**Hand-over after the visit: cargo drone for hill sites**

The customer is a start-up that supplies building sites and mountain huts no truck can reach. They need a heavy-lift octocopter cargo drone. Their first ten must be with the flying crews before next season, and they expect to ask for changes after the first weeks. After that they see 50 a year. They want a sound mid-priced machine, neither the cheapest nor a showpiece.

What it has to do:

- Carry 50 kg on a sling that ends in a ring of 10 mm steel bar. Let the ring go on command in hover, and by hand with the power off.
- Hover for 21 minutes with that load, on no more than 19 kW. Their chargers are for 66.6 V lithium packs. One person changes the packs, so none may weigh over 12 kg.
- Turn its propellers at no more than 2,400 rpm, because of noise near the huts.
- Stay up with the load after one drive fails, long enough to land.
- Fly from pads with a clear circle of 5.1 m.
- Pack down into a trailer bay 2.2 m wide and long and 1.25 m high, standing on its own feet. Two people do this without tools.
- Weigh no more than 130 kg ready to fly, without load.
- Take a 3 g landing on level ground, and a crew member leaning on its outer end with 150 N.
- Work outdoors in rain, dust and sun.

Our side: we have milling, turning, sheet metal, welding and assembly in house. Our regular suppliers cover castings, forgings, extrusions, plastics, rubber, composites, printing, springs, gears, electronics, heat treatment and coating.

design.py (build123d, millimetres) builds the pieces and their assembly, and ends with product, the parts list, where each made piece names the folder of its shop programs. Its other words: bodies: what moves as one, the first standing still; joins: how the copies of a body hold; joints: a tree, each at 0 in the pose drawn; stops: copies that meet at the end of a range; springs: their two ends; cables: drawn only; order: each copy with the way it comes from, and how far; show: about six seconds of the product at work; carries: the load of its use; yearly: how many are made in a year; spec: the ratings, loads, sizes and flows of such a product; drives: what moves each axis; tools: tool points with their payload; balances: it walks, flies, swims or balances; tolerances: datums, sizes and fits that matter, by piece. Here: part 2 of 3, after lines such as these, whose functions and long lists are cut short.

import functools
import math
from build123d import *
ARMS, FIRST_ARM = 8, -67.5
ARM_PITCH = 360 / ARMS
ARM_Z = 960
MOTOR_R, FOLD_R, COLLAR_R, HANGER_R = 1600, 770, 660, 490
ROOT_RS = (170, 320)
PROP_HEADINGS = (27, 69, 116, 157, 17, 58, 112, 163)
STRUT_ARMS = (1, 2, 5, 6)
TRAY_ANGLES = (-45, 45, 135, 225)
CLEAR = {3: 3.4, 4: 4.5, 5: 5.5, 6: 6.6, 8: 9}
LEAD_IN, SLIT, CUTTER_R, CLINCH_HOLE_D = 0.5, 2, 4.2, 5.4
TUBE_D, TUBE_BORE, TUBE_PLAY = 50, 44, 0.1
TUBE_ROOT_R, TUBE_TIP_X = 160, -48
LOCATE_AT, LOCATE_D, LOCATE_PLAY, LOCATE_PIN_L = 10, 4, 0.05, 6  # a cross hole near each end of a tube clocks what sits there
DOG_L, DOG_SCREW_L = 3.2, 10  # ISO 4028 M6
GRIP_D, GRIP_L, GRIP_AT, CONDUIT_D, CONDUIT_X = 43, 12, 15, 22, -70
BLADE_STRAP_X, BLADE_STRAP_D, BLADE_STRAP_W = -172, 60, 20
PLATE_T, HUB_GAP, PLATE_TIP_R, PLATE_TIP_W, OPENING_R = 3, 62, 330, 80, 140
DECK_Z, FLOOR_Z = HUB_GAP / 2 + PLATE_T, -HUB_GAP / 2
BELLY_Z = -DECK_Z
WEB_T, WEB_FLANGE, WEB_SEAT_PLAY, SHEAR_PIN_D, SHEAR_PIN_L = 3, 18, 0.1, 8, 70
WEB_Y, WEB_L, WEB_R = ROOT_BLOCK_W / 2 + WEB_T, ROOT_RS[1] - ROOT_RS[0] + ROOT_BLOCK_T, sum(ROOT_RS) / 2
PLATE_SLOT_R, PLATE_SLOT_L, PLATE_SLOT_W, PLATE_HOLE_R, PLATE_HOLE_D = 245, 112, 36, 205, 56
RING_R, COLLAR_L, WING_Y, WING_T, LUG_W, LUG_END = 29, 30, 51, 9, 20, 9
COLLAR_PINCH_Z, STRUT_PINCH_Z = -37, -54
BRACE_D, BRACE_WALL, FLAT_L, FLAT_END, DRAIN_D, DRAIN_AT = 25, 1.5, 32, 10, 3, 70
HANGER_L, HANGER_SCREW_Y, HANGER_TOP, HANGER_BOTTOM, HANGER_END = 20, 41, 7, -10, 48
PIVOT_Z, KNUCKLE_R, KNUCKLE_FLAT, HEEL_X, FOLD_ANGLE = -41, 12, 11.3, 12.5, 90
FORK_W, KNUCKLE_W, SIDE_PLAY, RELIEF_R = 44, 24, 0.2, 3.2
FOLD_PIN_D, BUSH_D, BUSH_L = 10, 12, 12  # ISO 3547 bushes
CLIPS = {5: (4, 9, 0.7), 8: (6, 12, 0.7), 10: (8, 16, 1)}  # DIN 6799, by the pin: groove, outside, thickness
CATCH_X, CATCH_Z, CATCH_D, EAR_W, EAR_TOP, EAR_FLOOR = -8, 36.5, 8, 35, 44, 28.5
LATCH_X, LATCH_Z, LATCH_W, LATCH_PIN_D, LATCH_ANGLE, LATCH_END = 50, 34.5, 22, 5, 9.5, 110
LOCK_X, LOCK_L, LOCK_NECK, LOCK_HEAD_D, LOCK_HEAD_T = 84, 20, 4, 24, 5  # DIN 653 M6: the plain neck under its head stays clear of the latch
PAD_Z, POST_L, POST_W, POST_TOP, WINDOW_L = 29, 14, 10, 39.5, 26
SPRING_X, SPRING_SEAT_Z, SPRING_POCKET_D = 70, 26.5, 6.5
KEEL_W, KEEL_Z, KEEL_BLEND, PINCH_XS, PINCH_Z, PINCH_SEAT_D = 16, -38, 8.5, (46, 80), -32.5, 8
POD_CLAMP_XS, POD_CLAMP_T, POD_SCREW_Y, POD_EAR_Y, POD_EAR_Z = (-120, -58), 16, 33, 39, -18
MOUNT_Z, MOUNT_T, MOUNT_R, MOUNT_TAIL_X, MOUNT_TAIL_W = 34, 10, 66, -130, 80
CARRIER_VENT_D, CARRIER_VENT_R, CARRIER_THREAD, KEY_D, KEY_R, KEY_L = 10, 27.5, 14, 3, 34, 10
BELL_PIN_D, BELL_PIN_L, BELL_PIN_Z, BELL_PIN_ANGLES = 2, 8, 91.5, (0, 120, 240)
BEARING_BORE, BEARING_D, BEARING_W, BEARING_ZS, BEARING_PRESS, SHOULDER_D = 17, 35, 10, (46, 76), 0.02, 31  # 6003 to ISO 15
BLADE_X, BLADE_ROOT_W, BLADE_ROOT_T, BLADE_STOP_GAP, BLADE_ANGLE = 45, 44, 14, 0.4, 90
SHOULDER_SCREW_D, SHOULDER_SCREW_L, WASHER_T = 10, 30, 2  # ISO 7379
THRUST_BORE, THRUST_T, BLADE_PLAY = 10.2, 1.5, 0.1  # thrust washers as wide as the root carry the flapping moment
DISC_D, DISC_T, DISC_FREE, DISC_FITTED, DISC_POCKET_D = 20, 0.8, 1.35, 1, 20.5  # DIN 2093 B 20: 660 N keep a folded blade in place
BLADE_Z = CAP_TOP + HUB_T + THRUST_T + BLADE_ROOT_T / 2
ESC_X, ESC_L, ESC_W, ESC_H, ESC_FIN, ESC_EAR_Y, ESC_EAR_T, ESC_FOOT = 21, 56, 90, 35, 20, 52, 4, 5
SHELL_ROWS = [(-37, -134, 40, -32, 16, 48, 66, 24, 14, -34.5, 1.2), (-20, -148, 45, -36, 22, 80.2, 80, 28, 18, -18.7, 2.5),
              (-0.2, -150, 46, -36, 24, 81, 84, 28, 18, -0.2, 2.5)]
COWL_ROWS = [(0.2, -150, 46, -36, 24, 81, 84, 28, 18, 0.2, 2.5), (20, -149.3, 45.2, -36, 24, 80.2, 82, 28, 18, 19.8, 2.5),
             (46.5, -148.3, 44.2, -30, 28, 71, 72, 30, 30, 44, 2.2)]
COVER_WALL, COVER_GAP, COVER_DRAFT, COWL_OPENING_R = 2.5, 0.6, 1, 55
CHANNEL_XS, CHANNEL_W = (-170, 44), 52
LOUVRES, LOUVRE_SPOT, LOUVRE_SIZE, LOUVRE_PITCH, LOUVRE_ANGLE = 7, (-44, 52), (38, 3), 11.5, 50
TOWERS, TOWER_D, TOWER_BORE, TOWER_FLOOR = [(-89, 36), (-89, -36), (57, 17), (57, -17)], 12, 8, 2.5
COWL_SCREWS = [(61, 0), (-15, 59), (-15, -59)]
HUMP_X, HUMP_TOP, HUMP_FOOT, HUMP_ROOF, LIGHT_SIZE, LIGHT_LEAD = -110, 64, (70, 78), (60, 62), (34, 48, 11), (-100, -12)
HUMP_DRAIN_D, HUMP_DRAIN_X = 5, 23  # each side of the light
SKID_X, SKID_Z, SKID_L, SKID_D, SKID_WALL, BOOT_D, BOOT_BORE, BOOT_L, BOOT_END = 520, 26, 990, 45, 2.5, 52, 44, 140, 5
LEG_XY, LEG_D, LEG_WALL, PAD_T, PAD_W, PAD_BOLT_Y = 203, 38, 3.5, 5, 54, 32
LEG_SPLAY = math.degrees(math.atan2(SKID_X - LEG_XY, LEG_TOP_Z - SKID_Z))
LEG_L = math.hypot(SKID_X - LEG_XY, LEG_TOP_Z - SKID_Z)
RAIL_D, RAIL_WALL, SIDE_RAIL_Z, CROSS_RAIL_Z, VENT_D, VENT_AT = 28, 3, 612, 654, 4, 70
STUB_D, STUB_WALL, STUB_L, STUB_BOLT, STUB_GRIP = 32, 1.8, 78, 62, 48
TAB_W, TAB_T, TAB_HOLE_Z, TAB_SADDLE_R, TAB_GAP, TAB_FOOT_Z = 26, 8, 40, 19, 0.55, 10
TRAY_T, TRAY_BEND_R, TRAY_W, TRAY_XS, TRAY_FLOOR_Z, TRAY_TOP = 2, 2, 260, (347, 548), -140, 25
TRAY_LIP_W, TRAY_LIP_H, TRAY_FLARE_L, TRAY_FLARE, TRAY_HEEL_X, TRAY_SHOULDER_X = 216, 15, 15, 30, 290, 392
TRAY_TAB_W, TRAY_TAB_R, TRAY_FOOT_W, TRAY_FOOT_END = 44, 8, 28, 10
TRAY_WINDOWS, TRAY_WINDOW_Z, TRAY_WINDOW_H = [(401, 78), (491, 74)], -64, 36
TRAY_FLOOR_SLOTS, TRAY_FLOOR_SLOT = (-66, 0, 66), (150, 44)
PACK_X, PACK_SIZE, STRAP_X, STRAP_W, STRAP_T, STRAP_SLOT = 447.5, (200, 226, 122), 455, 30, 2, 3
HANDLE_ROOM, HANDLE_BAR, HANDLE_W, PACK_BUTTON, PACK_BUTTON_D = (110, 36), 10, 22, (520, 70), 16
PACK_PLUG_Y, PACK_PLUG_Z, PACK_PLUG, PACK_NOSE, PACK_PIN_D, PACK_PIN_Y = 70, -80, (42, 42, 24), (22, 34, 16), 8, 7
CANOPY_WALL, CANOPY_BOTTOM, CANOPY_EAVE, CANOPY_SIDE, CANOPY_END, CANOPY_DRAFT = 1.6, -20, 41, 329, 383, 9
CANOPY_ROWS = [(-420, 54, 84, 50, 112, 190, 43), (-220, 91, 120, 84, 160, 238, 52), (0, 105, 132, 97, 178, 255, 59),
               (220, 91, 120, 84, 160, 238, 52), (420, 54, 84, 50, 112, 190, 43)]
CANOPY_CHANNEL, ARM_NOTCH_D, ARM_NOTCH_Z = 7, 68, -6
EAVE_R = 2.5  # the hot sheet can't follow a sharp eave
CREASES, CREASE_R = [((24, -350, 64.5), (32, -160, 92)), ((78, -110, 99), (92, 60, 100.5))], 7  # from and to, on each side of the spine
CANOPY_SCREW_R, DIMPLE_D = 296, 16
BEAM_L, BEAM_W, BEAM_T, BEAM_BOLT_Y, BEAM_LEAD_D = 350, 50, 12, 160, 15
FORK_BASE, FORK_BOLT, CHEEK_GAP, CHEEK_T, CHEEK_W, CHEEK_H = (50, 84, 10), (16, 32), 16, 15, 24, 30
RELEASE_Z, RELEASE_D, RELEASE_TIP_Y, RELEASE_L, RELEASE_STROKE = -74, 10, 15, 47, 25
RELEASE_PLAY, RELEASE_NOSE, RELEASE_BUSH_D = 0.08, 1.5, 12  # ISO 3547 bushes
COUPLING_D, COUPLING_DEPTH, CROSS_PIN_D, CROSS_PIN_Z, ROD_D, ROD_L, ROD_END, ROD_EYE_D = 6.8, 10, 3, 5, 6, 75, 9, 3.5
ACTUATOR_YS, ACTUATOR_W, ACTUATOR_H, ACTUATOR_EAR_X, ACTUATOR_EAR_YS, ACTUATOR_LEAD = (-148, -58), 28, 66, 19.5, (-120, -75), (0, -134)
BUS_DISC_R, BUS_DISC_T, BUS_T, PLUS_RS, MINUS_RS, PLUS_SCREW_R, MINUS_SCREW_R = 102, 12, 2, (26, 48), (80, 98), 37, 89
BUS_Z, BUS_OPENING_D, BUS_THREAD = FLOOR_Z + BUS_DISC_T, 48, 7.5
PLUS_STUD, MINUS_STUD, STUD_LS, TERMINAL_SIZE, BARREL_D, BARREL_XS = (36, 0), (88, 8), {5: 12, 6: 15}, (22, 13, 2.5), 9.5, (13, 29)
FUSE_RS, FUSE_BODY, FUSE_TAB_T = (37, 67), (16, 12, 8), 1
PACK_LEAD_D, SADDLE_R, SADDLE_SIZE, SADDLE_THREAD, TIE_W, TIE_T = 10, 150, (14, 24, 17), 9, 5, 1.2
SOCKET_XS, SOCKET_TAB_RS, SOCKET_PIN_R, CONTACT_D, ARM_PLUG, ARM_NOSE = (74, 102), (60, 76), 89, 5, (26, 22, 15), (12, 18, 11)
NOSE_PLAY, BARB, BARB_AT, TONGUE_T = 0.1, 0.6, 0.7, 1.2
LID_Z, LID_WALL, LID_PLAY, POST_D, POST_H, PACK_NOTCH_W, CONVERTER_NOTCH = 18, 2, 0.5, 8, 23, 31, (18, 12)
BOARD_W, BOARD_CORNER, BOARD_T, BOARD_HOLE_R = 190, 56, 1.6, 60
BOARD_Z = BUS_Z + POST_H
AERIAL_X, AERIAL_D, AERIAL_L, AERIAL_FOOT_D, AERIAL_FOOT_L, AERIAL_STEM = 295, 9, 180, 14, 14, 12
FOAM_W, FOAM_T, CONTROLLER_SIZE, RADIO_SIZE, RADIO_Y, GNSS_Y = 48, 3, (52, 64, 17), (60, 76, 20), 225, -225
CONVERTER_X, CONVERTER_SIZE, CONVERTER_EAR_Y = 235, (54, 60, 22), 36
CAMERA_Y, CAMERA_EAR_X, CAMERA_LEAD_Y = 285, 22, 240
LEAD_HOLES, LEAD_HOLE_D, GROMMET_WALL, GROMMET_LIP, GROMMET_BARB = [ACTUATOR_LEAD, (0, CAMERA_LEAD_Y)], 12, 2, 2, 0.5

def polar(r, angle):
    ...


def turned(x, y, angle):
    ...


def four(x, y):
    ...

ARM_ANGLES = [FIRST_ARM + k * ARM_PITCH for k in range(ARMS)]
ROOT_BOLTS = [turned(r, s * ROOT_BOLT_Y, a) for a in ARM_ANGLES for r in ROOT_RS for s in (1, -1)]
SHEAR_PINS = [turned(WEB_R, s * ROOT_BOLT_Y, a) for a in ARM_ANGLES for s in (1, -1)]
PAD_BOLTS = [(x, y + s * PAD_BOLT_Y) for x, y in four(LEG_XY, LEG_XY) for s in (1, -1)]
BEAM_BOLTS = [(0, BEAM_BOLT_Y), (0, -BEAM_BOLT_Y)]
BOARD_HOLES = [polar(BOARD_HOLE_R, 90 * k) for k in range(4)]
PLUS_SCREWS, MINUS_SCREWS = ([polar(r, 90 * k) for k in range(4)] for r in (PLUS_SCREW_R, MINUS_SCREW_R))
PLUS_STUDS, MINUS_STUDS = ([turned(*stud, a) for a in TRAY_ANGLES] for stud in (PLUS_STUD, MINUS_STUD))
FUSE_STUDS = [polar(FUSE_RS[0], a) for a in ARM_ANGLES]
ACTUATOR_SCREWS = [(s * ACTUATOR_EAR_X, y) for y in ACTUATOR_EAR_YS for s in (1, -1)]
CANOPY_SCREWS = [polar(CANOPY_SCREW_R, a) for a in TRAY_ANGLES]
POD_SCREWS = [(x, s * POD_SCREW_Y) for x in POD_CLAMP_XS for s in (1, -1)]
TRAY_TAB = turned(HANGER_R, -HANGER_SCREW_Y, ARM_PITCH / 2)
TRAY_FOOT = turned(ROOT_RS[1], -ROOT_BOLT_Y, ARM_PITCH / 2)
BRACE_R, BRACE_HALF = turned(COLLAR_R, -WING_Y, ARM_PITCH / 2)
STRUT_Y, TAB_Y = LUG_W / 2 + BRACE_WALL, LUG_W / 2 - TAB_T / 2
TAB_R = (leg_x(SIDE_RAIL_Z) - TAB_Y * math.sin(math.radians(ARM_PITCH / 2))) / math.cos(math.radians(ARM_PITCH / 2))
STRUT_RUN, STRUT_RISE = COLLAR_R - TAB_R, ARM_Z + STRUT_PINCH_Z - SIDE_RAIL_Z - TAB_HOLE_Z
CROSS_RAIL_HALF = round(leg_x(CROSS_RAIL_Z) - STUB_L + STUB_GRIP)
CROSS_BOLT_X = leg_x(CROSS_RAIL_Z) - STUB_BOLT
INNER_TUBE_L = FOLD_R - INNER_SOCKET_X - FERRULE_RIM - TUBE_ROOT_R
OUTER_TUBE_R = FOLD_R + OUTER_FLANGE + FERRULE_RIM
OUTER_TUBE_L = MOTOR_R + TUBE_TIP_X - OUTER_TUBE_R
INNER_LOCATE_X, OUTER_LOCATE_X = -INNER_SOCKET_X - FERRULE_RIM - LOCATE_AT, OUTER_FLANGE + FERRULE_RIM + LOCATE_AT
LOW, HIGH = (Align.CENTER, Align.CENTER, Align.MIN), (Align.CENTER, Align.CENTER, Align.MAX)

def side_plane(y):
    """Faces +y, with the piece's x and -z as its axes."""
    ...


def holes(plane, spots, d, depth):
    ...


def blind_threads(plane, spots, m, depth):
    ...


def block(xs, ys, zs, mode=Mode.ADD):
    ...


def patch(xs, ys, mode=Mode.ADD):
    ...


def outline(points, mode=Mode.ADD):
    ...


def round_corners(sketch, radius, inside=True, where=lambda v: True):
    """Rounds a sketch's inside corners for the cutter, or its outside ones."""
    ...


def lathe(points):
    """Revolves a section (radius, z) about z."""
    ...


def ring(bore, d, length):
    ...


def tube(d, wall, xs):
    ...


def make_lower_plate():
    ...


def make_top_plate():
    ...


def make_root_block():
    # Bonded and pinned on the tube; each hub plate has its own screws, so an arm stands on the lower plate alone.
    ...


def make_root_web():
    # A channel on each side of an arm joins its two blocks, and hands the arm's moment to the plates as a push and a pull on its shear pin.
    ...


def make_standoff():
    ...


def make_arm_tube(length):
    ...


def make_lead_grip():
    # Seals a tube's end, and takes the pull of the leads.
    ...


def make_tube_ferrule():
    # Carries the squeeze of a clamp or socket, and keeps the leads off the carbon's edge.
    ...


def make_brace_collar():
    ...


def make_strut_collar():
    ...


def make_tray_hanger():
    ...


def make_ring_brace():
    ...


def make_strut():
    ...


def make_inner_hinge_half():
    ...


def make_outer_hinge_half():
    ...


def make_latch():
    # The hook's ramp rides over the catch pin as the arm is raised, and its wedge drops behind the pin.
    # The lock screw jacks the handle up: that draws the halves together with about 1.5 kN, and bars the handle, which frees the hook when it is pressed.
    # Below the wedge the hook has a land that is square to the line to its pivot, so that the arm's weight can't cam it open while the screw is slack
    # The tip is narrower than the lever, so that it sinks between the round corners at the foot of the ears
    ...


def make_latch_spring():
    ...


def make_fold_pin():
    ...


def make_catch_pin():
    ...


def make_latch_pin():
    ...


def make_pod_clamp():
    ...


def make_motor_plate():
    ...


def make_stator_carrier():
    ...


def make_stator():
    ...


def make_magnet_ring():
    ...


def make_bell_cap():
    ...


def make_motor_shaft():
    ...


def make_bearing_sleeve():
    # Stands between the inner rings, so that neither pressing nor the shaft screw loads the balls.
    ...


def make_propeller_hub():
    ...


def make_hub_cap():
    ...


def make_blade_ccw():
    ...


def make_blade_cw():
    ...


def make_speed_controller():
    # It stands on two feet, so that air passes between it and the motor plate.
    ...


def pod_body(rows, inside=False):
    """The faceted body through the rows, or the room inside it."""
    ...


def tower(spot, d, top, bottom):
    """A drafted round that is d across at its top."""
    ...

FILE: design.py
def make_pod_shell():
    # The back of the pod: a channel shows the clamps and the controller's fins, and louvres let the air through.
    back = SHELL_ROWS[0][0]
    outside, room = pod_body(SHELL_ROWS), pod_body(SHELL_ROWS, inside=True)
    with BuildPart() as shell:
        add(outside - room)
        with BuildSketch():
            with Locations((sum(CHANNEL_XS) / 2, 0)):
                RectangleRounded(CHANNEL_XS[1] - CHANNEL_XS[0], CHANNEL_W, 12)
            for s in (1, -1):
                with Locations(*[(LOUVRE_SPOT[0] + k * LOUVRE_PITCH, s * LOUVRE_SPOT[1]) for k in range(LOUVRES)]):
                    SlotOverall(*LOUVRE_SIZE, rotation=-s * LOUVRE_ANGLE)
        extrude(amount=back - 1, taper=-COVER_DRAFT, mode=Mode.SUBTRACT)
        for spot in TOWERS:
            add(tower(spot, TOWER_D, MOUNT_Z, back + 1))
            add(tower(spot, TOWER_BORE, MOUNT_Z - TOWER_FLOOR, back), mode=Mode.SUBTRACT)
        holes(Plane.XY.offset(MOUNT_Z), TOWERS, CLEAR[4], TOWER_FLOOR)
    return shell.part


def cowl_body(inside=False):
    wall, deck = COVER_WALL * inside, COWL_ROWS[-1][0]
    levels = [Pos(HUMP_X, 0, z - wall) * RectangleRounded(length - 1.5 * wall, width - 1.5 * wall, 14 - wall, mode=Mode.PRIVATE).wire()
              for z, (length, width) in ((deck, HUMP_FOOT), (HUMP_TOP, HUMP_ROOF))]
    return pod_body(COWL_ROWS, inside) + Solid.make_loft(levels, ruled=True)


def make_pod_cowl():
    # The motor side of the pod, with a hump for the arm light. In a hanging pod the hump is the lowest place, and lets the rain out.
    deck, outside, room = Plane.XY.offset(COWL_ROWS[-1][0]), cowl_body(), cowl_body(inside=True)
    with BuildPart() as cowl:
        add(outside - room)
        holes(deck, [(0, 0)], 2 * COWL_OPENING_R, COVER_WALL)
        holes(deck, COWL_SCREWS, CLEAR[4], COVER_WALL)
        holes(Plane.XY.offset(HUMP_TOP), [LIGHT_LEAD], 6, COVER_WALL)
        holes(Plane.XY.offset(HUMP_TOP), [(HUMP_X + s * HUMP_DRAIN_X, 0) for s in (1, -1)], HUMP_DRAIN_D, COVER_WALL)
        holes(Plane.YZ.offset(MOUNT_TAIL_X), [(0, 0)], TUBE_D + 2 * COVER_GAP, 40)
    return cowl.part


# Landing gear


def make_skid():
    with BuildPart() as skid:
        tube(SKID_D, SKID_WALL, (-SKID_L / 2, SKID_L / 2))
    return skid.part


def cope(x, d, lean=0):
    with Locations(Pos(x, 0, 0) * Rot(0, lean, 0)):
        Cylinder(d / 2, 3 * d, mode=Mode.SUBTRACT)


def make_leg():
    # From the skid's axis at x = 0 to the pad.
    with BuildPart() as leg:
        tube(LEG_D, LEG_WALL, (0, LEG_L + LEG_D))
        cope(0, SKID_D)
        split(bisect_by=Plane((LEG_L, 0, 0), z_dir=(*polar(1, LEG_SPLAY), 0)), keep=Keep.BOTTOM)
        holes(Plane.XY.offset(LEG_D / 2), [(VENT_AT, 0)], VENT_D, LEG_D / 2)
    return leg.part


def make_side_rail():
    with BuildPart() as rail:
        tube(RAIL_D, RAIL_WALL, (-LEG_XY, LEG_XY))
        for s in (1, -1):
            cope(s * LEG_XY, LEG_D)
        holes(Plane.XY, [(0, 0)], VENT_D, RAIL_D)
    return rail.part


def make_rail_stub():
    # From the leg's axis at x = 0 inward.
    with BuildPart() as stub:
        tube(STUB_D, STUB_WALL, (0, STUB_L))
        cope(0, LEG_D, LEG_SPLAY)
        holes(Plane.XY.offset(STUB_D / 2), [(STUB_BOLT, 0)], CLEAR[5], STUB_D)
    return stub.part


def make_cross_rail():
    # It ties the two side frames; its bolts work in shear, and are only snug.
    with BuildPart() as rail:
        tube(RAIL_D, RAIL_WALL, (-CROSS_RAIL_HALF, CROSS_RAIL_HALF))
        holes(Plane.XY.offset(RAIL_D / 2), [(CROSS_BOLT_X, 0), (-CROSS_BOLT_X, 0)], CLEAR[5], RAIL_D)
    return rail.part


def make_leg_pad():
    with BuildPart() as pad:
        with BuildSketch():
            RectangleRounded(PAD_W, 2 * (PAD_BOLT_Y + 11), 14)
            with Locations((0, PAD_BOLT_Y), (0, -PAD_BOLT_Y)):
                Circle(CLEAR[6] / 2, mode=Mode.SUBTRACT)
        extrude(amount=PAD_T)
    return pad.part


def make_strut_tab():
    # Its saddle stands on the side rail, whose axis is at the origin.
    with BuildPart() as tab:
        with BuildSketch():
            patch((-TAB_W / 2, TAB_W / 2), (TAB_FOOT_Z, TAB_HOLE_Z))
            with Locations((0, TAB_HOLE_Z)):
                Circle(TAB_W / 2)
                Circle(CLEAR[6] / 2, mode=Mode.SUBTRACT)
            with Locations((0, RAIL_D / 2 + TAB_GAP - TAB_SADDLE_R)):
                Circle(TAB_SADDLE_R, mode=Mode.SUBTRACT)
        extrude(amount=TAB_T / 2, both=True)
    return tab.part


def make_skid_boot():
    with BuildPart() as boot:
        lathe([(0, -BOOT_END), (BOOT_D / 2, -BOOT_END), (BOOT_D / 2, BOOT_L - 15), (SKID_D / 2 + 1, BOOT_L), (BOOT_BORE / 2, BOOT_L), (BOOT_BORE / 2, 0), (0, 0)])
        fillet(boot.edges().filter_by(GeomType.CIRCLE).sort_by(Axis.Z)[0], 5)
    return boot.part


# Battery tray

TRAY_OUT_R = TRAY_BEND_R + TRAY_T
TRAY_NOTCH_W = TRAY_TAB_W + 3 * TRAY_T


def tray_wall():
    """A side wall as seen from the side, between its bends."""
    left, right, foot_z = TRAY_TAB[0] - TRAY_NOTCH_W / 2, TRAY_TAB[0] + TRAY_NOTCH_W / 2, BELLY_Z - TRAY_OUT_R
    low, tab_z = TRAY_FLOOR_Z + TRAY_OUT_R, HANGER_TOP - TRAY_BEND_R
    with BuildSketch() as wall:
        outline([(TRAY_XS[0], low), (TRAY_XS[1], low), (TRAY_XS[1], TRAY_TOP), (right, TRAY_TOP), (right, tab_z), (left, tab_z), (left, TRAY_TOP),
                 (TRAY_SHOULDER_X, TRAY_TOP), (TRAY_SHOULDER_X - 10, foot_z), (TRAY_HEEL_X, foot_z), (TRAY_HEEL_X, low + 40), (TRAY_XS[0], low + 10)])
        round_corners(wall, 6, inside=False, where=lambda v: v.Y > TRAY_TOP - 1)
        for x, length in TRAY_WINDOWS:
            with Locations((x, TRAY_WINDOW_Z)):
                RectangleRounded(length, TRAY_WINDOW_H, 6, mode=Mode.SUBTRACT)
    return wall.sketch


def tray_floor():
    with BuildSketch() as floor:
        patch(TRAY_XS, (TRAY_OUT_R - TRAY_W / 2, TRAY_W / 2 - TRAY_OUT_R))
        with Locations(*[(PACK_X, y) for y in TRAY_FLOOR_SLOTS]):
            RectangleRounded(*TRAY_FLOOR_SLOT, 10, mode=Mode.SUBTRACT)
        with Locations(*[(STRAP_X, s * (PACK_SIZE[1] + STRAP_SLOT) / 2) for s in (1, -1)]):
            SlotOverall(STRAP_W + STRAP_SLOT + 0.2, STRAP_SLOT, mode=Mode.SUBTRACT)
    return floor.sketch


def tray_tab():
    """The tab that lies on a hanger, from its bend outward."""
    root, shoulder = TRAY_W / 2 + TRAY_BEND_R, TRAY_TAB[1] - TRAY_T
    with BuildSketch() as tab:
        outline([(TRAY_TAB[0] + x, y) for x, y in ((-TRAY_TAB_W / 2, root), (TRAY_TAB_W / 2, root), (TRAY_TAB_W / 2, shoulder), (TRAY_TAB_R / 2, TRAY_TAB[1] + TRAY_TAB_R),
                                                   (-TRAY_TAB_R / 2, TRAY_TAB[1] + TRAY_TAB_R), (-TRAY_TAB_W / 2, shoulder))])
        with Locations(TRAY_TAB):
            Circle(CLEAR[6] / 2, mode=Mode.SUBTRACT)
    return tab.sketch


def tray_foot():
    """The tab that goes under a root screw's washer, from its bend inward."""
    with BuildSketch() as foot:
        patch((TRAY_FOOT[0] - TRAY_FOOT_W / 2, TRAY_FOOT[0] + TRAY_FOOT_W / 2), (TRAY_FOOT[1] - TRAY_FOOT_END, TRAY_W / 2 - TRAY_OUT_R))
        with Locations(TRAY_FOOT):
            Circle(CLEAR[6] / 2, mode=Mode.SUBTRACT)
    return foot.sketch


def tray_flare():
    """The section of a lip's top, which leans out to lead the pack in; x is outward from the end of the floor, y up from the bend."""
    centre = Vector(TRAY_OUT_R + TRAY_BEND_R, 0)
    inner, outer = ([centre + Vector(*polar(r, 180 - a)) for a in (0, TRAY_FLARE / 2, TRAY_FLARE)] for r in (TRAY_BEND_R, TRAY_OUT_R))
    run = Vector(*polar(TRAY_FLARE_L, 90 - TRAY_FLARE))
    with BuildSketch() as flare:
        with BuildLine():
            ThreePointArc(*inner)
            Polyline(inner[-1], inner[-1] + run, outer[-1] + run, outer[-1])
            ThreePointArc(*outer[::-1])
            Line(outer[0], inner[0])
        make_face()
    return flare.sketch


def make_battery_tray():
    def bend(plane, centre, quadrant, width):
        with BuildSketch(plane) as section, Locations(centre):
            Circle(TRAY_OUT_R)
            Circle(TRAY_BEND_R, mode=Mode.SUBTRACT)
            patch((0, quadrant[0] * TRAY_OUT_R), (0, quadrant[1] * TRAY_OUT_R), Mode.INTERSECT)
        extrude(section.sketch, amount=width / 2, both=True)

    side, low = TRAY_W / 2, TRAY_FLOOR_Z + TRAY_OUT_R
    wall, floor, tab, foot, flare = tray_wall(), tray_floor(), tray_tab(), tray_foot(), tray_flare()
    with BuildPart() as tray:
        extrude(Plane.XZ.offset(-side) * wall, amount=TRAY_T, dir=(0, -1, 0))
        extrude(Pos(0, 0, HANGER_TOP) * tab, amount=TRAY_T)
        extrude(Pos(0, 0, BELLY_Z - TRAY_T) * foot, amount=TRAY_T)
        bend(Plane.YZ.offset(sum(TRAY_XS) / 2), (side - TRAY_OUT_R, low), (1, -1), TRAY_XS[1] - TRAY_XS[0])
        bend(Plane.YZ.offset(TRAY_TAB[0]), (side + TRAY_BEND_R, HANGER_TOP - TRAY_BEND_R), (-1, 1), TRAY_TAB_W)
        bend(Plane.YZ.offset(TRAY_FOOT[0]), (side - TRAY_OUT_R, BELLY_Z - TRAY_OUT_R), (1, 1), TRAY_FOOT_W)
        mirror(about=Plane.XZ)
        extrude(Pos(0, 0, TRAY_FLOOR_Z) * floor, amount=TRAY_T)
        for x, s in zip(TRAY_XS, (-1, 1)):
            bend(Plane.XZ, (x, low), (s, -1), TRAY_LIP_W)
            block((x + s * TRAY_BEND_R, x + s * TRAY_OUT_R), (-TRAY_LIP_W / 2, TRAY_LIP_W / 2), (low, TRAY_FLOOR_Z + TRAY_LIP_H))
            extrude(Plane((x, 0, TRAY_FLOOR_Z + TRAY_LIP_H), x_dir=(s, 0, 0), z_dir=(0, -s, 0)) * flare, amount=TRAY_LIP_W / 2, both=True)
    return tray.part


PACK_Z = TRAY_FLOOR_Z + TRAY_T
PACK_TOP = PACK_Z + PACK_SIZE[2]
PACK_FACE_X = PACK_X - PACK_SIZE[0] / 2


def keyed_section(plane, nose, play=0):
    """A plug's shroud: two cut corners let it go in one way up only."""
    with BuildSketch(plane) as section:
        Rectangle(nose[1] + 2 * play, nose[2] + 2 * play)
        chamfer(section.vertices().group_by(Axis.Y)[0], nose[2] / 4)
    return section.sketch


def plug_pocket(plane, nose):
    """Takes a plug's shroud, and has a recess in its roof for the barb."""
    length, width, height = nose
    extrude(keyed_section(plane, nose, NOSE_PLAY), amount=length + NOSE_PLAY, mode=Mode.SUBTRACT)
    with Locations(plane), Locations((0, height / 2, BARB_AT * length - NOSE_PLAY)):
        Box(width / 2, 2 * (BARB + 2 * NOSE_PLAY), (1 - BARB_AT) * length + 2 * NOSE_PLAY, align=LOW, mode=Mode.SUBTRACT)


def make_battery_pack():
    # Its socket is sunk in the inner face, so that it lifts straight out by its handle.
    socket = Plane.YZ.shift_origin((0, PACK_PLUG_Y, PACK_PLUG_Z)).offset(PACK_FACE_X)
    with BuildPart() as pack:
        with BuildSketch(Plane.XY.offset(PACK_Z)), Locations((PACK_X, 0)):
            RectangleRounded(*PACK_SIZE[:2], 10)
        extrude(amount=PACK_SIZE[2])
        with BuildSketch(Plane.XZ), Locations((PACK_X, PACK_TOP)):
            RectangleRounded(HANDLE_ROOM[0] + 2 * HANDLE_BAR, 2 * (HANDLE_ROOM[1] + HANDLE_BAR), 2 * HANDLE_BAR)
            RectangleRounded(HANDLE_ROOM[0], 2 * HANDLE_ROOM[1], HANDLE_BAR, mode=Mode.SUBTRACT)
        extrude(amount=HANDLE_W / 2, both=True)
        with Locations((*PACK_BUTTON, PACK_TOP)):
            Cylinder(PACK_BUTTON_D / 2, 2, align=LOW)
        plug_pocket(socket, PACK_NOSE)
        with Locations(socket.offset(PACK_NOSE[0] + NOSE_PLAY)), Locations((PACK_PIN_Y, 0), (-PACK_PIN_Y, 0)):
            Cylinder(PACK_PIN_D / 2, PACK_NOSE[0] - 6, align=HIGH)
    return pack.part


def make_battery_strap():
    with BuildPart() as strap:
        with BuildSketch(Plane.YZ.offset(STRAP_X)), Locations((0, (TRAY_FLOOR_Z + PACK_TOP) / 2)):
            RectangleRounded(PACK_SIZE[1] + 2 * STRAP_T, PACK_TOP - TRAY_FLOOR_Z + 2 * STRAP_T, STRAP_T)
            Rectangle(PACK_SIZE[1], PACK_TOP - TRAY_FLOOR_Z, mode=Mode.SUBTRACT)
        extrude(amount=STRAP_W / 2, both=True)
    return strap.part


# Canopy


def grown(points, wall):
    """The corners of a clockwise polygon whose sides have moved out by wall."""
    normals = [Vector(a[1] - b[1], b[0] - a[0]).normalized() for a, b in zip([points[-1], *points], points)]
    return [Vector(*p) + (m + n) * wall / (1 + m.dot(n)) for p, m, n in zip(points, normals, [*normals[1:], normals[0]])]


@functools.cache
def canopy_body(wall, bottom):
    """The room inside the canopy, or with a wall its outside: a creased roof on a drafted octagon."""
    roofs, skirts = [], []
    for y, crown, edge_x, edge_z, valley_x, crest_x, crest_z in CANOPY_ROWS:
        channel = edge_x / 2
        half = [(14, crown - 4), (channel - 7, crown - CANOPY_CHANNEL), (channel + 3, crown - 1), (edge_x, edge_z),
                (valley_x, CANOPY_EAVE + 1), (crest_x, crest_z), (CANOPY_SIDE + 30, CANOPY_EAVE - 2), (CANOPY_SIDE + 30, 3 * CANOPY_BOTTOM)]
        corners = grown([(0, crown), *half, *[(-x, z) for x, z in half[::-1]]], wall)
        roofs.append(Wire.make_polygon([(p.X, y, p.Y) for p in corners]))
    for z in (bottom, 3 * CANOPY_EAVE):
        out = wall + (CANOPY_EAVE - z) * math.tan(math.radians(CANOPY_DRAFT))
        with BuildSketch(Plane.XY.offset(z)) as plan:
            Rectangle(2 * (CANOPY_SIDE + out), 2 * (CANOPY_END + out))
            Rectangle(2 * (CANOPY_SIDE + out), 2 * (CANOPY_SIDE + out), rotation=45, mode=Mode.INTERSECT)
            fillet(plan.vertices(), 25 + out)
        skirts.append(plan.sketch.face().outer_wire())
    with BuildPart() as body:
        add(Solid.make_loft(skirts, ruled=True))
        add(Solid.make_loft(roofs), mode=Mode.INTERSECT)
        skirt = [f for f in body.faces() if abs(f.normal_at().Z) < 0.3]
        fillet([e for f in skirt for e in f.edges() if e.bounding_box().min.Z > 0], EAVE_R + wall)
        for ends in CREASES:
            for s in (1, -1):
                start, end = (Vector(s * x, y, z + CREASE_R) for x, y, z in ends)
                with Locations(Plane((start + end) / 2, z_dir=end - start)):
                    Cylinder(CREASE_R - wall, 1.3 * (end - start).length, mode=Mode.SUBTRACT)
        floor = DIMPLE_D / 2 + 0.6 * (CANOPY_WALL - wall)
        with Locations(*[(x, y, DECK_Z + wall) for x, y in CANOPY_SCREWS]):
            Cone(floor, floor + 14, 24, align=LOW, mode=Mode.SUBTRACT)
    return body.part


def make_canopy():
    outside, room = canopy_body(CANOPY_WALL, CANOPY_BOTTOM), canopy_body(0, CANOPY_BOTTOM - 10)
    with BuildPart() as canopy:
        add(outside - room)
        for angle in ARM_ANGLES:
            holes(Plane((*polar(CANOPY_END + 20, angle), ARM_NOTCH_Z), z_dir=(*polar(1, angle), 0)), [(0, 0)], ARM_NOTCH_D, 100)
        holes(Plane.XY.offset(CANOPY_EAVE), CANOPY_SCREWS, CLEAR[5], 10)
    return canopy.part


# Cargo release

BEAM_Z = BELLY_Z - BEAM_T


def make_cargo_beam():
    with BuildPart() as beam:
        Box(BEAM_W, BEAM_L, BEAM_T, align=LOW)
        top = Plane.XY.offset(BEAM_T)
        holes(top, BEAM_BOLTS, CLEAR[6], BEAM_T)
        holes(top, four(*FORK_BOLT), 8, BEAM_T)
        holes(top, ACTUATOR_SCREWS, 4, BEAM_T)
        holes(top, BOARD_HOLES[1::2], CLEAR[4], BEAM_T)  # room for the tips of two board screws
        holes(top, [ACTUATOR_LEAD], BEAM_LEAD_D, BEAM_T)
    return beam.part


def make_release_fork():
    # Hangs from z = 0; the sling's ring goes between the cheeks.
    with BuildPart() as fork:
        with BuildSketch():
            RectangleRounded(*FORK_BASE[:2], 6)
        extrude(amount=-FORK_BASE[2])
        with BuildSketch(Plane.XY.offset(-FORK_BASE[2])), GridLocations(0, CHEEK_GAP + CHEEK_T, 1, 2):
            RectangleRounded(CHEEK_W, CHEEK_T, 2)
        extrude(amount=-CHEEK_H)
        holes(Plane.XY, four(*FORK_BOLT), CLEAR[8], FORK_BASE[2])
        holes(side_plane(CHEEK_GAP / 2 + CHEEK_T), [(0, BEAM_Z - RELEASE_Z)], RELEASE_BUSH_D, CHEEK_GAP + 2 * CHEEK_T)
    return fork.part


def make_release_pin():
    # The actuator's rod floats in the socket on its cross pin, so only the bushes guide the pin.
    r = (RELEASE_D - RELEASE_PLAY) / 2
    with BuildPart() as pin:
        lathe([(0, 0), (r, 0), (r, RELEASE_L - RELEASE_NOSE), (r - RELEASE_NOSE, RELEASE_L), (0, RELEASE_L)])
        holes(Plane.YX, [(0, 0)], COUPLING_D, COUPLING_DEPTH)
        holes(side_plane(RELEASE_D / 2), [(0, -CROSS_PIN_Z)], CROSS_PIN_D, RELEASE_D)
    return pin.part


def make_release_actuator():
    # The knob on its motor's shaft works the pin by hand, with the aircraft switched off.
    with BuildPart() as case:
        block((-ACTUATOR_W / 2, ACTUATOR_W / 2), ACTUATOR_YS, (BEAM_Z - ACTUATOR_H, BEAM_Z))
        with BuildSketch(Plane.XY.offset(BEAM_Z)), Locations(*[(0, y) for y in ACTUATOR_EAR_YS]):
            SlotCenterToCenter(2 * ACTUATOR_EAR_X, 11)
        extrude(amount=-ESC_EAR_T)
        with Locations(side_plane(ACTUATOR_YS[1])), Locations((0, ACTUATOR_H - BEAM_Z - ACTUATOR_W / 2)):
            Cylinder(11, 10, align=LOW)
        holes(Plane.XY.offset(BEAM_Z), ACTUATOR_SCREWS, CLEAR[4], ESC_EAR_T)
        holes(side_plane(ACTUATOR_YS[1]), [(0, -RELEASE_Z)], ROD_D + 0.1, ROD_L)
    return case.part


def make_release_rod():
    with BuildPart() as rod:
        lathe([(0, -ROD_L), (ROD_D / 2, -ROD_L), (ROD_D / 2, ROD_END), (0, ROD_END)])
        holes(side_plane(ROD_D / 2), [(0, -CROSS_PIN_Z)], ROD_EYE_D, ROD_D)
    return rod.part


# Power and avionics


def make_bus_disc():
    with BuildPart() as disc:
        Cylinder(BUS_DISC_R, BUS_DISC_T, align=LOW)
        top = Plane.XY.offset(BUS_DISC_T)
        holes(top, [(0, 0)], BUS_OPENING_D, BUS_DISC_T)
        blind_threads(top, PLUS_SCREWS + MINUS_SCREWS, 4, BUS_THREAD)  # blind, so that no live tip faces the plate
        holes(top, BOARD_HOLES, CLEAR[3], BUS_DISC_T)
    return disc.part


def bus_ring(radii, screws, studs):
    with BuildPart() as ring:
        with BuildSketch():
            Circle(radii[1])
            Circle(radii[0], mode=Mode.SUBTRACT)
            with Locations(*screws):
                Circle(CLEAR[4] / 2, mode=Mode.SUBTRACT)
            for d, spots in studs.items():
                with Locations(*spots):
                    Circle(d / 2, mode=Mode.SUBTRACT)
        extrude(amount=BUS_T)
    return ring.part


def make_plus_busbar():
    return bus_ring(PLUS_RS, PLUS_SCREWS, {6: PLUS_STUDS, 5: FUSE_STUDS})


def make_minus_busbar():
    return bus_ring(MINUS_RS, MINUS_SCREWS, {6: MINUS_STUDS, CONTACT_D + 0.2: [polar(SOCKET_PIN_R, a) for a in ARM_ANGLES]})


def make_branch_fuse():
    with BuildPart() as fuse:
        with BuildSketch():
            SlotCenterToCenter(FUSE_RS[1] - FUSE_RS[0], FUSE_BODY[1])
            with GridLocations(FUSE_RS[1] - FUSE_RS[0], 0, 2, 1):
                Circle(CLEAR[5] / 2, mode=Mode.SUBTRACT)
        extrude(amount=FUSE_TAB_T)
        Box(*FUSE_BODY, align=LOW)
    return fuse.part


def make_power_socket():
    # Its minus pin is soldered into the outer ring; its plus terminal has a stud for the fuse.
    width, height = ARM_PLUG[1:]
    with BuildPart() as socket:
        block(SOCKET_XS, (-width / 2, width / 2), (0, height))
        block(SOCKET_TAB_RS, (-FUSE_BODY[1] / 2, FUSE_BODY[1] / 2), (-BUS_T, 0))
        with Locations((FUSE_RS[1], 0)):
            Cylinder(5 / 2, STUD_LS[5] - BUS_T, align=LOW)
        with Locations((SOCKET_PIN_R, 0)):
            Cylinder(CONTACT_D / 2, BUS_T, align=HIGH)
        plug_pocket(Plane((SOCKET_XS[1], 0, height / 2), x_dir=(0, -1, 0), z_dir=(-1, 0, 0)), ARM_NOSE)
    return socket.part


def latching_plug(size, nose):
    """Its face is at x = 0 and its shroud toward -x. The shroud's roof is a tongue with a barb, which the thumb piece presses down."""
    (length, width, height), tip, roof = size, -nose[0], nose[2] / 2
    block((0, length), (-width / 2, width / 2), (-height / 2, height / 2))
    block((length / 5, length / 2), (-width / 5, width / 5), (0, height / 2 + 2))
    extrude(keyed_section(Plane((0, 0, 0), x_dir=(0, -1, 0), z_dir=(-1, 0, 0)), nose), amount=nose[0])
    block((tip, 0), (-width / 2, width / 2), (roof - 2 * TONGUE_T, roof - TONGUE_T), Mode.SUBTRACT)
    with BuildSketch(Plane.XZ) as barb:
        outline([(tip, roof), (BARB_AT * tip, roof), (BARB_AT * tip, roof + NOSE_PLAY + BARB)])
    extrude(barb.sketch, amount=nose[1] / 5, both=True)


def make_power_plug():
    with BuildPart() as plug:
        latching_plug(ARM_PLUG, ARM_NOSE)
    return plug.part


def make_pack_plug():
    # The bus makes it live: its contacts are sleeves, sunk 6 mm in the shroud.
    with BuildPart() as plug:
        latching_plug(PACK_PLUG, PACK_NOSE)
        holes(Plane.ZY.offset(PACK_NOSE[0]), [(0, PACK_PIN_Y), (0, -PACK_PIN_Y)], PACK_PIN_D, PACK_NOSE[0])
    return plug.part


def make_cable_lug():
    length, width, thickness = TERMINAL_SIZE
    with BuildPart() as lug:
        with BuildSketch(), Locations(((length - width) / 2, 0)):
            SlotOverall(length, width)
        extrude(amount=thickness)
        with BuildSketch(Plane.YZ.offset(BARREL_XS[0])), Locations((0, BARREL_D / 2 + LEAD_IN)):
            Circle(BARREL_D / 2)
        extrude(amount=BARREL_XS[1] - BARREL_XS[0])
        holes(Plane.XY.offset(thickness), [(0, 0)], CLEAR[6], thickness)
    return lug.part


def make_lead_saddle():
    # Its tie takes the pull on a pack's two leads.
    with BuildPart() as saddle:
        Box(*SADDLE_SIZE, align=LOW)
        with BuildSketch(Plane.YZ), Locations((0, SADDLE_SIZE[2] + PACK_LEAD_D / 2)):
            SlotCenterToCenter(PACK_LEAD_D, PACK_LEAD_D + 2 * TIE_T)
            SlotCenterToCenter(PACK_LEAD_D, PACK_LEAD_D, mode=Mode.SUBTRACT)
        extrude(amount=TIE_W / 2, both=True)
        holes(Plane.YX, [(0, 0)], 4, SADDLE_THREAD)
    return saddle.part


def make_signal_board():
    with BuildPart() as board:
        with BuildSketch() as plan:
            Rectangle(BOARD_W, BOARD_W)
            chamfer(plan.vertices(), BOARD_CORNER)
        extrude(amount=BOARD_T)
        holes(Plane.XY.offset(BOARD_T), BOARD_HOLES, 3.2, BOARD_T)
    return board.part


def make_bus_cover():
    # Keeps fingers, tools and spray off the busbars and fuses, and carries the signal board on four posts.
    notches = [(ARM_ANGLES, ARM_PLUG[1] + 2 * LID_PLAY, LID_Z), (TRAY_ANGLES, PACK_NOTCH_W, LID_Z), ((0, 180), *CONVERTER_NOTCH)]
    inner = BUS_DISC_R - LID_WALL
    with BuildPart() as cover:
        lathe([(0, LID_Z), (inner, LID_Z), (inner, 0), (BUS_DISC_R, 0), (BUS_DISC_R, LID_Z + LID_WALL), (0, LID_Z + LID_WALL)])
        for angles, width, height in notches:
            with Locations(*[Rot(0, 0, a) * Pos(inner, 0, 0) for a in angles]):
                Box(4 * LID_WALL, width, height, align=LOW, mode=Mode.SUBTRACT)
        with Locations(*BOARD_HOLES):
            Cylinder(POST_D / 2, POST_H, align=LOW)
        holes(Plane.XY.offset(POST_H), BOARD_HOLES, CLEAR[3], POST_H)
    return cover.part


def case(size, ears=()):
    """A bought unit's case, standing on z = 0, with lugs for M3 screws."""
    with BuildPart() as unit:
        with BuildSketch():
            RectangleRounded(*size[:2], 5)
        extrude(amount=size[2])
        if size[2] > 2 * FOAM_T:
            chamfer(unit.edges().group_by(Axis.Z)[-1], 2)
        if ears:
            with BuildSketch():
                SlotCenterPoint((0, 0), ears[0], 10)
                with Locations(*ears):
                    Circle(CLEAR[3] / 2, mode=Mode.SUBTRACT)
            extrude(amount=3)
    return unit.part


def make_damping_pad():
    return case((FOAM_W, FOAM_W, FOAM_T))


def make_aerial():
    # A sleeve dipole that hangs upright under the hub, with a threaded stem through the plate.
    with BuildPart() as aerial:
        lathe([(0, -AERIAL_L), (AERIAL_D / 2 - 1, -AERIAL_L), (AERIAL_D / 2, -2 * AERIAL_FOOT_L), (AERIAL_FOOT_D / 2, -AERIAL_FOOT_L),
               (AERIAL_FOOT_D / 2, 0), (3, 0), (3, AERIAL_STEM), (0, AERIAL_STEM)])
    return aerial.part


def make_satellite_receiver():
    with BuildPart() as puck:
        Cylinder(32, 16, align=LOW)
        fillet(puck.edges().sort_by(Axis.Z)[-1], 6)
    return puck.part


def make_camera():
    with BuildPart() as camera:
        add(case((32, 36, 30), [(CAMERA_EAR_X, 0), (-CAMERA_EAR_X, 0)]))
        with Locations((0, 21, 17)):
            Cylinder(9, 14, rotation=(90, 0, 0))
    return camera.part


# Standard parts

CAP_HEADS = {3: (5.5, 3, 2.5), 4: (7, 4, 3), 5: (8.5, 5, 4), 6: (10, 6, 5), 8: (13, 8, 6)}
BUTTON_HEADS = {4: (7.6, 2.2, 2.5), 6: (10.5, 3.3, 4)}
CAPTIVE = {4: (10, 7.4, 0.8), 6: (20, 12, 1.6)}  # screws with a captive washer: length, washer, its thickness
NUTS = {5: (8, 4.7, 6.2), 6: (10, 5.2, 7)}


def hex_socket(top, across, depth):
    with BuildSketch(Plane.XY.offset(top)) as key:
        RegularPolygon(across / 2, 6, major_radius=False)
    extrude(key.sketch, amount=-depth, mode=Mode.SUBTRACT)

@functools.cache
def screw(m, length, button=False):
    d, h, across = (BUTTON_HEADS if button else CAP_HEADS)[m]
    crown = [(d / 2, 0.15 * h), (0.42 * d, 0.55 * h), (0.28 * d, h)] if button else [(d / 2, 0.9 * h), (d / 2 - 0.1 * h, h)]
    with BuildPart() as piece:
        lathe([(0, -length), (0.4 * m, -length), (m / 2, 0.1 * m - length), (m / 2, 0), (d / 2, 0), *crown, (0, h)])
        hex_socket(h, across * (0.9 if button else 1), 0.55 * h)
    return piece.part


def shoulder_screw():
    r = SHOULDER_SCREW_D / 2 - 0.015
    with BuildPart() as piece:
        lathe([(0, -SHOULDER_SCREW_L - 13), (4, -SHOULDER_SCREW_L - 13), (4, -SHOULDER_SCREW_L), (r, -SHOULDER_SCREW_L), (r, 0), (8, 0), (8, 6.3), (7.3, 7), (0, 7)])
        hex_socket(7, 5, 4)
    return piece.part


@functools.cache
def lock_nut(m):
    across, body, height = NUTS[m]
    with BuildPart() as nut:
        with BuildSketch():
            RegularPolygon(across / 2, 6, major_radius=False)
        extrude(amount=body)
        Cylinder(0.46 * across, height, align=LOW)
        Hole(m / 2)
    return nut.part


def dowel(d, length):
    with BuildPart() as pin:
        Cylinder(d / 2, length, align=LOW)
        chamfer(pin.edges().filter_by(GeomType.CIRCLE), 0.1 * d)
    return pin.part


def clinch_stud(m):
    with BuildPart() as stud:
        lathe([(0, 0), (m / 2, 0), (m / 2, STUD_LS[m] - 0.6), (m / 2 - 0.6, STUD_LS[m]), (0, STUD_LS[m])])
    return stud.part


def dog_screw():
    """Stands on the end of its dog."""
    with BuildPart() as piece:
        lathe([(0, 0), (LOCATE_D / 2, 0), (LOCATE_D / 2, DOG_L), (3, DOG_L + 0.6), (3, DOG_SCREW_L - 0.6), (2.4, DOG_SCREW_L), (0, DOG_SCREW_L)])
        hex_socket(DOG_SCREW_L, 3, 3.5)
    return piece.part


def thumb_screw():
    """Stands on its tip."""
    r, top = LOCK_HEAD_D / 2, LOCK_L + LOCK_HEAD_T
    with BuildPart() as piece:
        lathe([(0, 0), (2.4, 0), (3, 0.6), (3, LOCK_L), (r - 0.5, LOCK_L), (r, LOCK_L + 0.5), (r, top - 0.5), (r - 0.5, top), (0, top)])
    return piece.part


def disc_spring():
    """As it is free."""
    with BuildPart() as spring:
        lathe([(DISC_D / 2, 0), (DISC_D / 2, DISC_T), (THRUST_BORE / 2, DISC_FREE), (THRUST_BORE / 2, DISC_FREE - DISC_T)])
    return spring.part


def e_clip(pin_d):
    groove, outside, thickness = CLIPS[pin_d]
    jaw = [(0, 0.43 * groove), (groove / 4, 0.43 * groove), (outside / 2, 0.6 * groove)]
    with BuildPart() as clip:
        with BuildSketch():
            Circle(outside / 2)
            Circle(groove / 2, mode=Mode.SUBTRACT)
            outline(jaw + [(x, -y) for x, y in jaw[::-1]], Mode.SUBTRACT)
        extrude(amount=thickness)
    return clip.part


def grommet(hole_d):
    groove, top = hole_d / 2, PLATE_T + GROMMET_LIP
    bore, lip = groove - GROMMET_WALL, groove + GROMMET_LIP
    with BuildPart() as piece:
        lathe([(bore, -GROMMET_LIP), (groove - GROMMET_BARB, -GROMMET_LIP), (groove + GROMMET_BARB, 0), (groove, 0), (groove, PLATE_T),
               (lip, PLATE_T), (lip, top), (bore, top)])
    return piece.part


def washer_screw(m):
    """A button head with a captive washer, which bears on z = 0."""
    length, washer_d, washer_t = CAPTIVE[m]
    with BuildPart() as piece:
        with Locations((0, 0, washer_t)):
            add(screw(m, length, True))
        Cylinder(washer_d / 2, washer_t, align=LOW)
    return piece.part


def clinch_nut():
    with BuildPart() as nut:
        lathe([(2, -0.9), (2.7, -0.9), (2.7, 0), (3.95, 0), (3.95, 2), (2, 2)])
    return nut.part


# Where things sit

HUB, FLIP, HALF_TURN = Pos(0, 0, ARM_Z), Rot(180, 0, 0), Rot(0, 0, 180)
TOWARD_Y, FROM_Y = Rot(-90, 0, 0), Rot(90, 0, 0)
ARM = [HUB * Rot(0, 0, a) for a in ARM_ANGLES]
FOLD = [arm * Pos(FOLD_R, 0, 0) for arm in ARM]
HINGE_PINS = [Pos(x, grip / 2, z) * FROM_Y for x, grip, z in ((0, FORK_W, PIVOT_Z), (CATCH_X, EAR_W, CATCH_Z), (LATCH_X, LATCH_W, LATCH_Z))]
HINGE_CLIPS = [pin * Pos(0, 0, grip + SIDE_PLAY) * Rot(0, 0, turn) for pin, grip, turn in zip(HINGE_PINS, (FORK_W, EAR_W, LATCH_W), (90, -90, -90))]
TUBE_ENDS = [Pos(r, 0, 0) * Rot(0, 90 * s, 0) for start, length in ((TUBE_ROOT_R, INNER_TUBE_L), (OUTER_TUBE_R, OUTER_TUBE_L)) for r, s in ((start, 1), (start + length, -1))]
HANGS = [k % 2 == 0 for k in range(ARMS)]
POD = [arm * Pos(MOTOR_R, 0, 0) * Rot(180 * hangs, 0, 0) for arm, hangs in zip(ARM, HANGS)]
SPIN = [(heading - a) * (-1 if hangs else 1) for heading, a, hangs in zip(PROP_HEADINGS, ARM_ANGLES, HANGS)]
ROTOR = [pod * Rot(0, 0, spin) for pod, spin in zip(POD, SPIN)]
BLADE = [[rotor * Rot(0, 0, a) * Pos(BLADE_X, 0, BLADE_Z) for a in (0, 180)] for rotor in ROTOR]
TRAY = [HUB * Rot(0, 0, a) for a in TRAY_ANGLES]
STUD = [tray * Pos(*stud, BUS_Z) for stud in (PLUS_STUD, MINUS_STUD) for tray in TRAY]
BRACE = [HUB * Rot(0, 0, a + ARM_PITCH / 2) * Pos(BRACE_R, 0, 0) * Rot(0, 0, 90) for a in ARM_ANGLES]
HANGER = [arm * Pos(HANGER_R, 0, 0) * Rot(0, 0, 180 * (k % 2)) for k, arm in enumerate(ARM)]
COLLAR = [arm * Pos(COLLAR_R, 0, 0) * Rot(0, 0, 180 * (k % 2 == 0)) for k, arm in enumerate(ARM)]
PLAIN_ARMS = [k for k in range(ARMS) if k not in STRUT_ARMS]
STRUT_SIDES = [1 if k % 2 else -1 for k in STRUT_ARMS]
TAB = [Rot(0, 0, ARM_ANGLES[k]) * Pos(TAB_R, s * TAB_Y, SIDE_RAIL_Z) for k, s in zip(STRUT_ARMS, STRUT_SIDES)]
STRUT = [ARM[k] * Pos(COLLAR_R - STRUT_RUN / 2, s * STRUT_Y, STRUT_PINCH_Z - STRUT_RISE / 2) * Rot(0, -math.degrees(math.atan2(STRUT_RISE, STRUT_RUN)), 0) * FROM_Y
         for k, s in zip(STRUT_ARMS, STRUT_SIDES)]
STRUT_FOOT = [tab * Pos(0, 0, TAB_HOLE_Z) * (TOWARD_Y if s > 0 else FROM_Y) for tab, s in zip(TAB, STRUT_SIDES)]
SIDE = [Rot(0, 0, 0), HALF_TURN]
LEG_YS = (-LEG_XY, LEG_XY)
CROSS_BOLTS = four(CROSS_BOLT_X, LEG_XY)
RELEASE = HUB * Pos(0, RELEASE_TIP_Y - RELEASE_L, RELEASE_Z) * TOWARD_Y
TRAY_BOLTS = [n for n, (x, y) in enumerate(ROOT_BOLTS) if any(math.dist((x, y), turned(TRAY_FOOT[0], s * TRAY_FOOT[1], a)) < 1 for a in TRAY_ANGLES for s in (1, -1))]
PLAIN_BOLTS = [n for n in range(len(ROOT_BOLTS)) if n not in TRAY_BOLTS]
TUBE_SEAT_R = (TUBE_BORE - TUBE_PLAY) / 2
CONTROLLER_Z = BOARD_Z + BOARD_T + FOAM_T

if __name__ == "__main__":
    root_block, standoff, ferrule, hanger = make_root_block(), make_standoff(), make_tube_ferrule(), make_tray_hanger()
    inner_tube, outer_tube = make_arm_tube(INNER_TUBE_L), make_arm_tube(OUTER_TUBE_L)
    brace_collar, strut_collar, brace, strut = make_brace_collar(), make_strut_collar(), make_ring_brace(), make_strut()
    inner_half, outer_half, latch, spring, fold_pin = make_inner_hinge_half(), make_outer_hinge_half(), make_latch(), make_latch_spring(), make_fold_pin()
    bush, catch_pin, latch_pin, web = ring(FOLD_PIN_D, BUSH_D, BUSH_L), make_catch_pin(), make_latch_pin(), make_root_web()
    fold_clip, catch_clip, latch_clip = e_clip(FOLD_PIN_D), e_clip(CATCH_D), e_clip(LATCH_PIN_D)
    sleeve, bell_pin, blade_spring, lock_screw = make_bearing_sleeve(), dowel(BELL_PIN_D, BELL_PIN_L), disc_spring(), thumb_screw()
    shear_pin, locating_pin, locating_screw, lead_grip = dowel(SHEAR_PIN_D, SHEAR_PIN_L), dowel(LOCATE_D, LOCATE_PIN_L), dog_screw(), make_lead_grip()
    blade_strap, tray_screw, aerial, big_eyelet = ring(TUBE_D - TUBE_PLAY, BLADE_STRAP_D, BLADE_STRAP_W), washer_screw(6), make_aerial(), grommet(PLATE_HOLE_D)
    release_bush, stud, lug, saddle = ring(RELEASE_D, RELEASE_BUSH_D, CHEEK_T), clinch_stud(6), make_cable_lug(), make_lead_saddle()
    pod_clamp, motor_plate, carrier, stator, magnets = make_pod_clamp(), make_motor_plate(), make_stator_carrier(), make_stator(), make_magnet_ring()
    bell_cap, shaft, prop_hub, hub_cap, esc = make_bell_cap(), make_motor_shaft(), make_propeller_hub(), make_hub_cap(), make_speed_controller()
    inner_ring, outer_ring, key = ring(BEARING_BORE, 22.8, BEARING_W), ring(23.2, BEARING_D, BEARING_W), dowel(KEY_D, KEY_L)
    shaft_washer, blade_washer, blade_screw = ring(CLEAR[6], 22, WASHER_T), ring(THRUST_BORE, BLADE_ROOT_W, THRUST_T), shoulder_screw()
    blade_ccw, blade_cw, shell, cowl, light = make_blade_ccw(), make_blade_cw(), make_pod_shell(), make_pod_cowl(), case(LIGHT_SIZE)
    skid, leg, side_rail, stub, cross_rail = make_skid(), make_leg(), make_side_rail(), make_rail_stub(), make_cross_rail()
    leg_pad, tab, boot, tray, pack, strap = make_leg_pad(), make_strut_tab(), make_skid_boot(), make_battery_tray(), make_battery_pack(), make_battery_strap()
    socket, plug, pack_plug, pad, clinch = make_power_socket(), make_power_plug(), make_pack_plug(), make_damping_pad(), clinch_nut()
    fuse, fuse_stud = make_branch_fuse(), clinch_stud(5)
    converter, sems, eyelet = case(CONVERTER_SIZE, [(0, CONVERTER_EAR_Y), (0, -CONVERTER_EAR_Y)]), washer_screw(4), grommet(LEAD_HOLE_D)
    assembly = Compound(children=[
        HUB * Pos(0, 0, BELLY_Z) * make_lower_plate(),  # Lower plate-1
        *[HUB * Pos(x, y, BELLY_Z) * eyelet for x, y in LEAD_HOLES],  # Grommet
        *[place * Pos(PLATE_HOLE_R, 0, BELLY_Z) * big_eyelet for place in TRAY],  # Pack lead grommet
        HUB * Pos(0, 0, DECK_Z - PLATE_T) * make_top_plate(),  # Top plate-1
        HUB * make_canopy(),  # Canopy-1
        *[HUB * Pos(x, y, DECK_Z - PLATE_T) * FLIP * clinch for x, y in CANOPY_SCREWS],  # Clinch nut
        *[HUB * Pos(x, y, DECK_Z + CANOPY_WALL) * sems for x, y in CANOPY_SCREWS],  # Canopy screw
        *[HUB * Pos(x, y, 0) * standoff for x, y in PAD_BOLTS + BEAM_BOLTS],  # Standoff
        *[HUB * Pos(x, y, DECK_Z) * screw(6, 12, True) for x, y in PAD_BOLTS + BEAM_BOLTS],  # Standoff screw, thread lock
        *[arm * Pos(r, 0, 0) * root_block for arm in ARM for r in ROOT_RS],  # Root block
        *[arm * Pos(WEB_R, 0, 0) * side * Pos(0, WEB_Y, 0) * FROM_Y * web for arm in ARM for side in SIDE],  # Root web
        *[HUB * Pos(x, y, DECK_Z) * screw(6, 16, True) for x, y in ROOT_BOLTS],  # Root screw, thread lock
        *[HUB * Pos(*ROOT_BOLTS[n], BELLY_Z) * FLIP * screw(6, 16, True) for n in PLAIN_BOLTS],  # Root screw, thread lock
        *[HUB * Pos(x, y, -SHEAR_PIN_L / 2) * shear_pin for x, y in SHEAR_PINS],  # Shear pin
        *[arm * Pos(TUBE_ROOT_R, 0, 0) * inner_tube for arm in ARM],  # Inner tube
        *[arm * end * ferrule for arm in ARM for end in TUBE_ENDS],  # Tube ferrule
        *[place * Pos(0, 0, TUBE_BORE / 2) * locating_pin for arm, fold in zip(ARM, FOLD)
          for place in (arm * Pos(ROOT_RS[0], 0, 0), fold * Pos(INNER_LOCATE_X, 0, 0) * FLIP)],  # Locating pin
        *[place * Pos(0, 0, TUBE_SEAT_R) * locating_screw for fold, pod in zip(FOLD, POD)
          for place in (fold * Pos(OUTER_LOCATE_X, 0, 0), pod * Pos(POD_CLAMP_XS[1], 0, 0) * FLIP)],  # Locating screw, thread lock
        *[arm * Pos(r + GRIP_AT, 0, 0) * lead_grip for arm in ARM for r in (TUBE_ROOT_R, OUTER_TUBE_R)],  # Lead grip
        *[place * hanger for place in HANGER],  # Tray hanger
        *[place * Pos(0, HANGER_SCREW_Y, HANGER_TOP + TRAY_T) * tray_screw for place in HANGER],  # Tray screw, thread lock
        *[HUB * Pos(*ROOT_BOLTS[n], BELLY_Z - TRAY_T) * FLIP * tray_screw for n in TRAY_BOLTS],  # Tray screw, thread lock
        *[COLLAR[k] * brace_collar for k in PLAIN_ARMS],  # Brace collar
        *[COLLAR[k] * Pos(0, LUG_W / 2, COLLAR_PINCH_Z) * TOWARD_Y * screw(6, 20) for k in PLAIN_ARMS],  # Collar screw, thread lock
        *[COLLAR[k] * strut_collar for k in STRUT_ARMS],  # Strut collar
        *[COLLAR[k] * Pos(0, STRUT_Y + BRACE_WALL, STRUT_PINCH_Z) * TOWARD_Y * screw(6, 25) for k in STRUT_ARMS],  # Strut screw, thread lock
        *[place * brace for place in BRACE],  # Ring brace
        *[place * Pos(s * BRACE_HALF, 0, BRACE_WALL) * screw(6, 12, True) for place in BRACE for s in (1, -1)],  # Brace screw, thread lock
        *[place * strut for place in STRUT],  # Strut
        *[place * Pos(0, 0, TAB_T / 2 + 2 * BRACE_WALL) * screw(6, 20) for place in STRUT_FOOT],  # Strut bolt
        *[place * Pos(0, 0, -TAB_T / 2) * FLIP * lock_nut(6) for place in STRUT_FOOT],  # Strut nut
        *[fold * inner_half for fold in FOLD],  # Inner hinge half
        *[fold * outer_half for fold in FOLD],  # Outer hinge half
        *[fold * Pos(0, y, PIVOT_Z) * TOWARD_Y * bush for fold in FOLD for y in (0, -BUSH_L)],  # Fold bush
        *[fold * HINGE_PINS[0] * fold_pin for fold in FOLD],  # Fold pin
        *[fold * HINGE_CLIPS[0] * fold_clip for fold in FOLD],  # Fold clip
        *[fold * HINGE_PINS[1] * catch_pin for fold in FOLD],  # Catch pin
        *[fold * HINGE_CLIPS[1] * catch_clip for fold in FOLD],  # Catch clip
        *[fold * latch for fold in FOLD],  # Latch
        *[fold * HINGE_PINS[2] * latch_pin for fold in FOLD],  # Latch pin
        *[fold * HINGE_CLIPS[2] * latch_clip for fold in FOLD],  # Latch clip
        *[fold * Pos(SPRING_X, 0, SPRING_SEAT_Z) * spring for fold in FOLD],  # Latch spring
        *[fold * Pos(LOCK_X, 0, PAD_Z) * lock_screw for fold in FOLD],  # Lock screw
        *[fold * Pos(x, KEEL_W / 2 - 1, PINCH_Z) * TOWARD_Y * screw(4, 16) for fold in FOLD for x in PINCH_XS],  # Pinch screw, thread lock
        *[arm * Pos(OUTER_TUBE_R, 0, 0) * outer_tube for arm in ARM],  # Outer tube
        *[pod * Pos(BLADE_STRAP_X, 0, 0) * Rot(0, -90, 0) * blade_strap for pod in POD],  # Blade strap
        *[pod * Pos(x, 0, 0) * pod_clamp for pod in POD for x in POD_CLAMP_XS],  # Pod clamp
        *[pod * Pos(x, y, POD_EAR_Z) * FLIP * screw(5, 60) for pod in POD for x, y in POD_SCREWS],  # Pod clamp screw, thread lock
        *[pod * motor_plate for pod in POD],  # Motor plate
        *[pod * carrier for pod in POD],  # Stator carrier
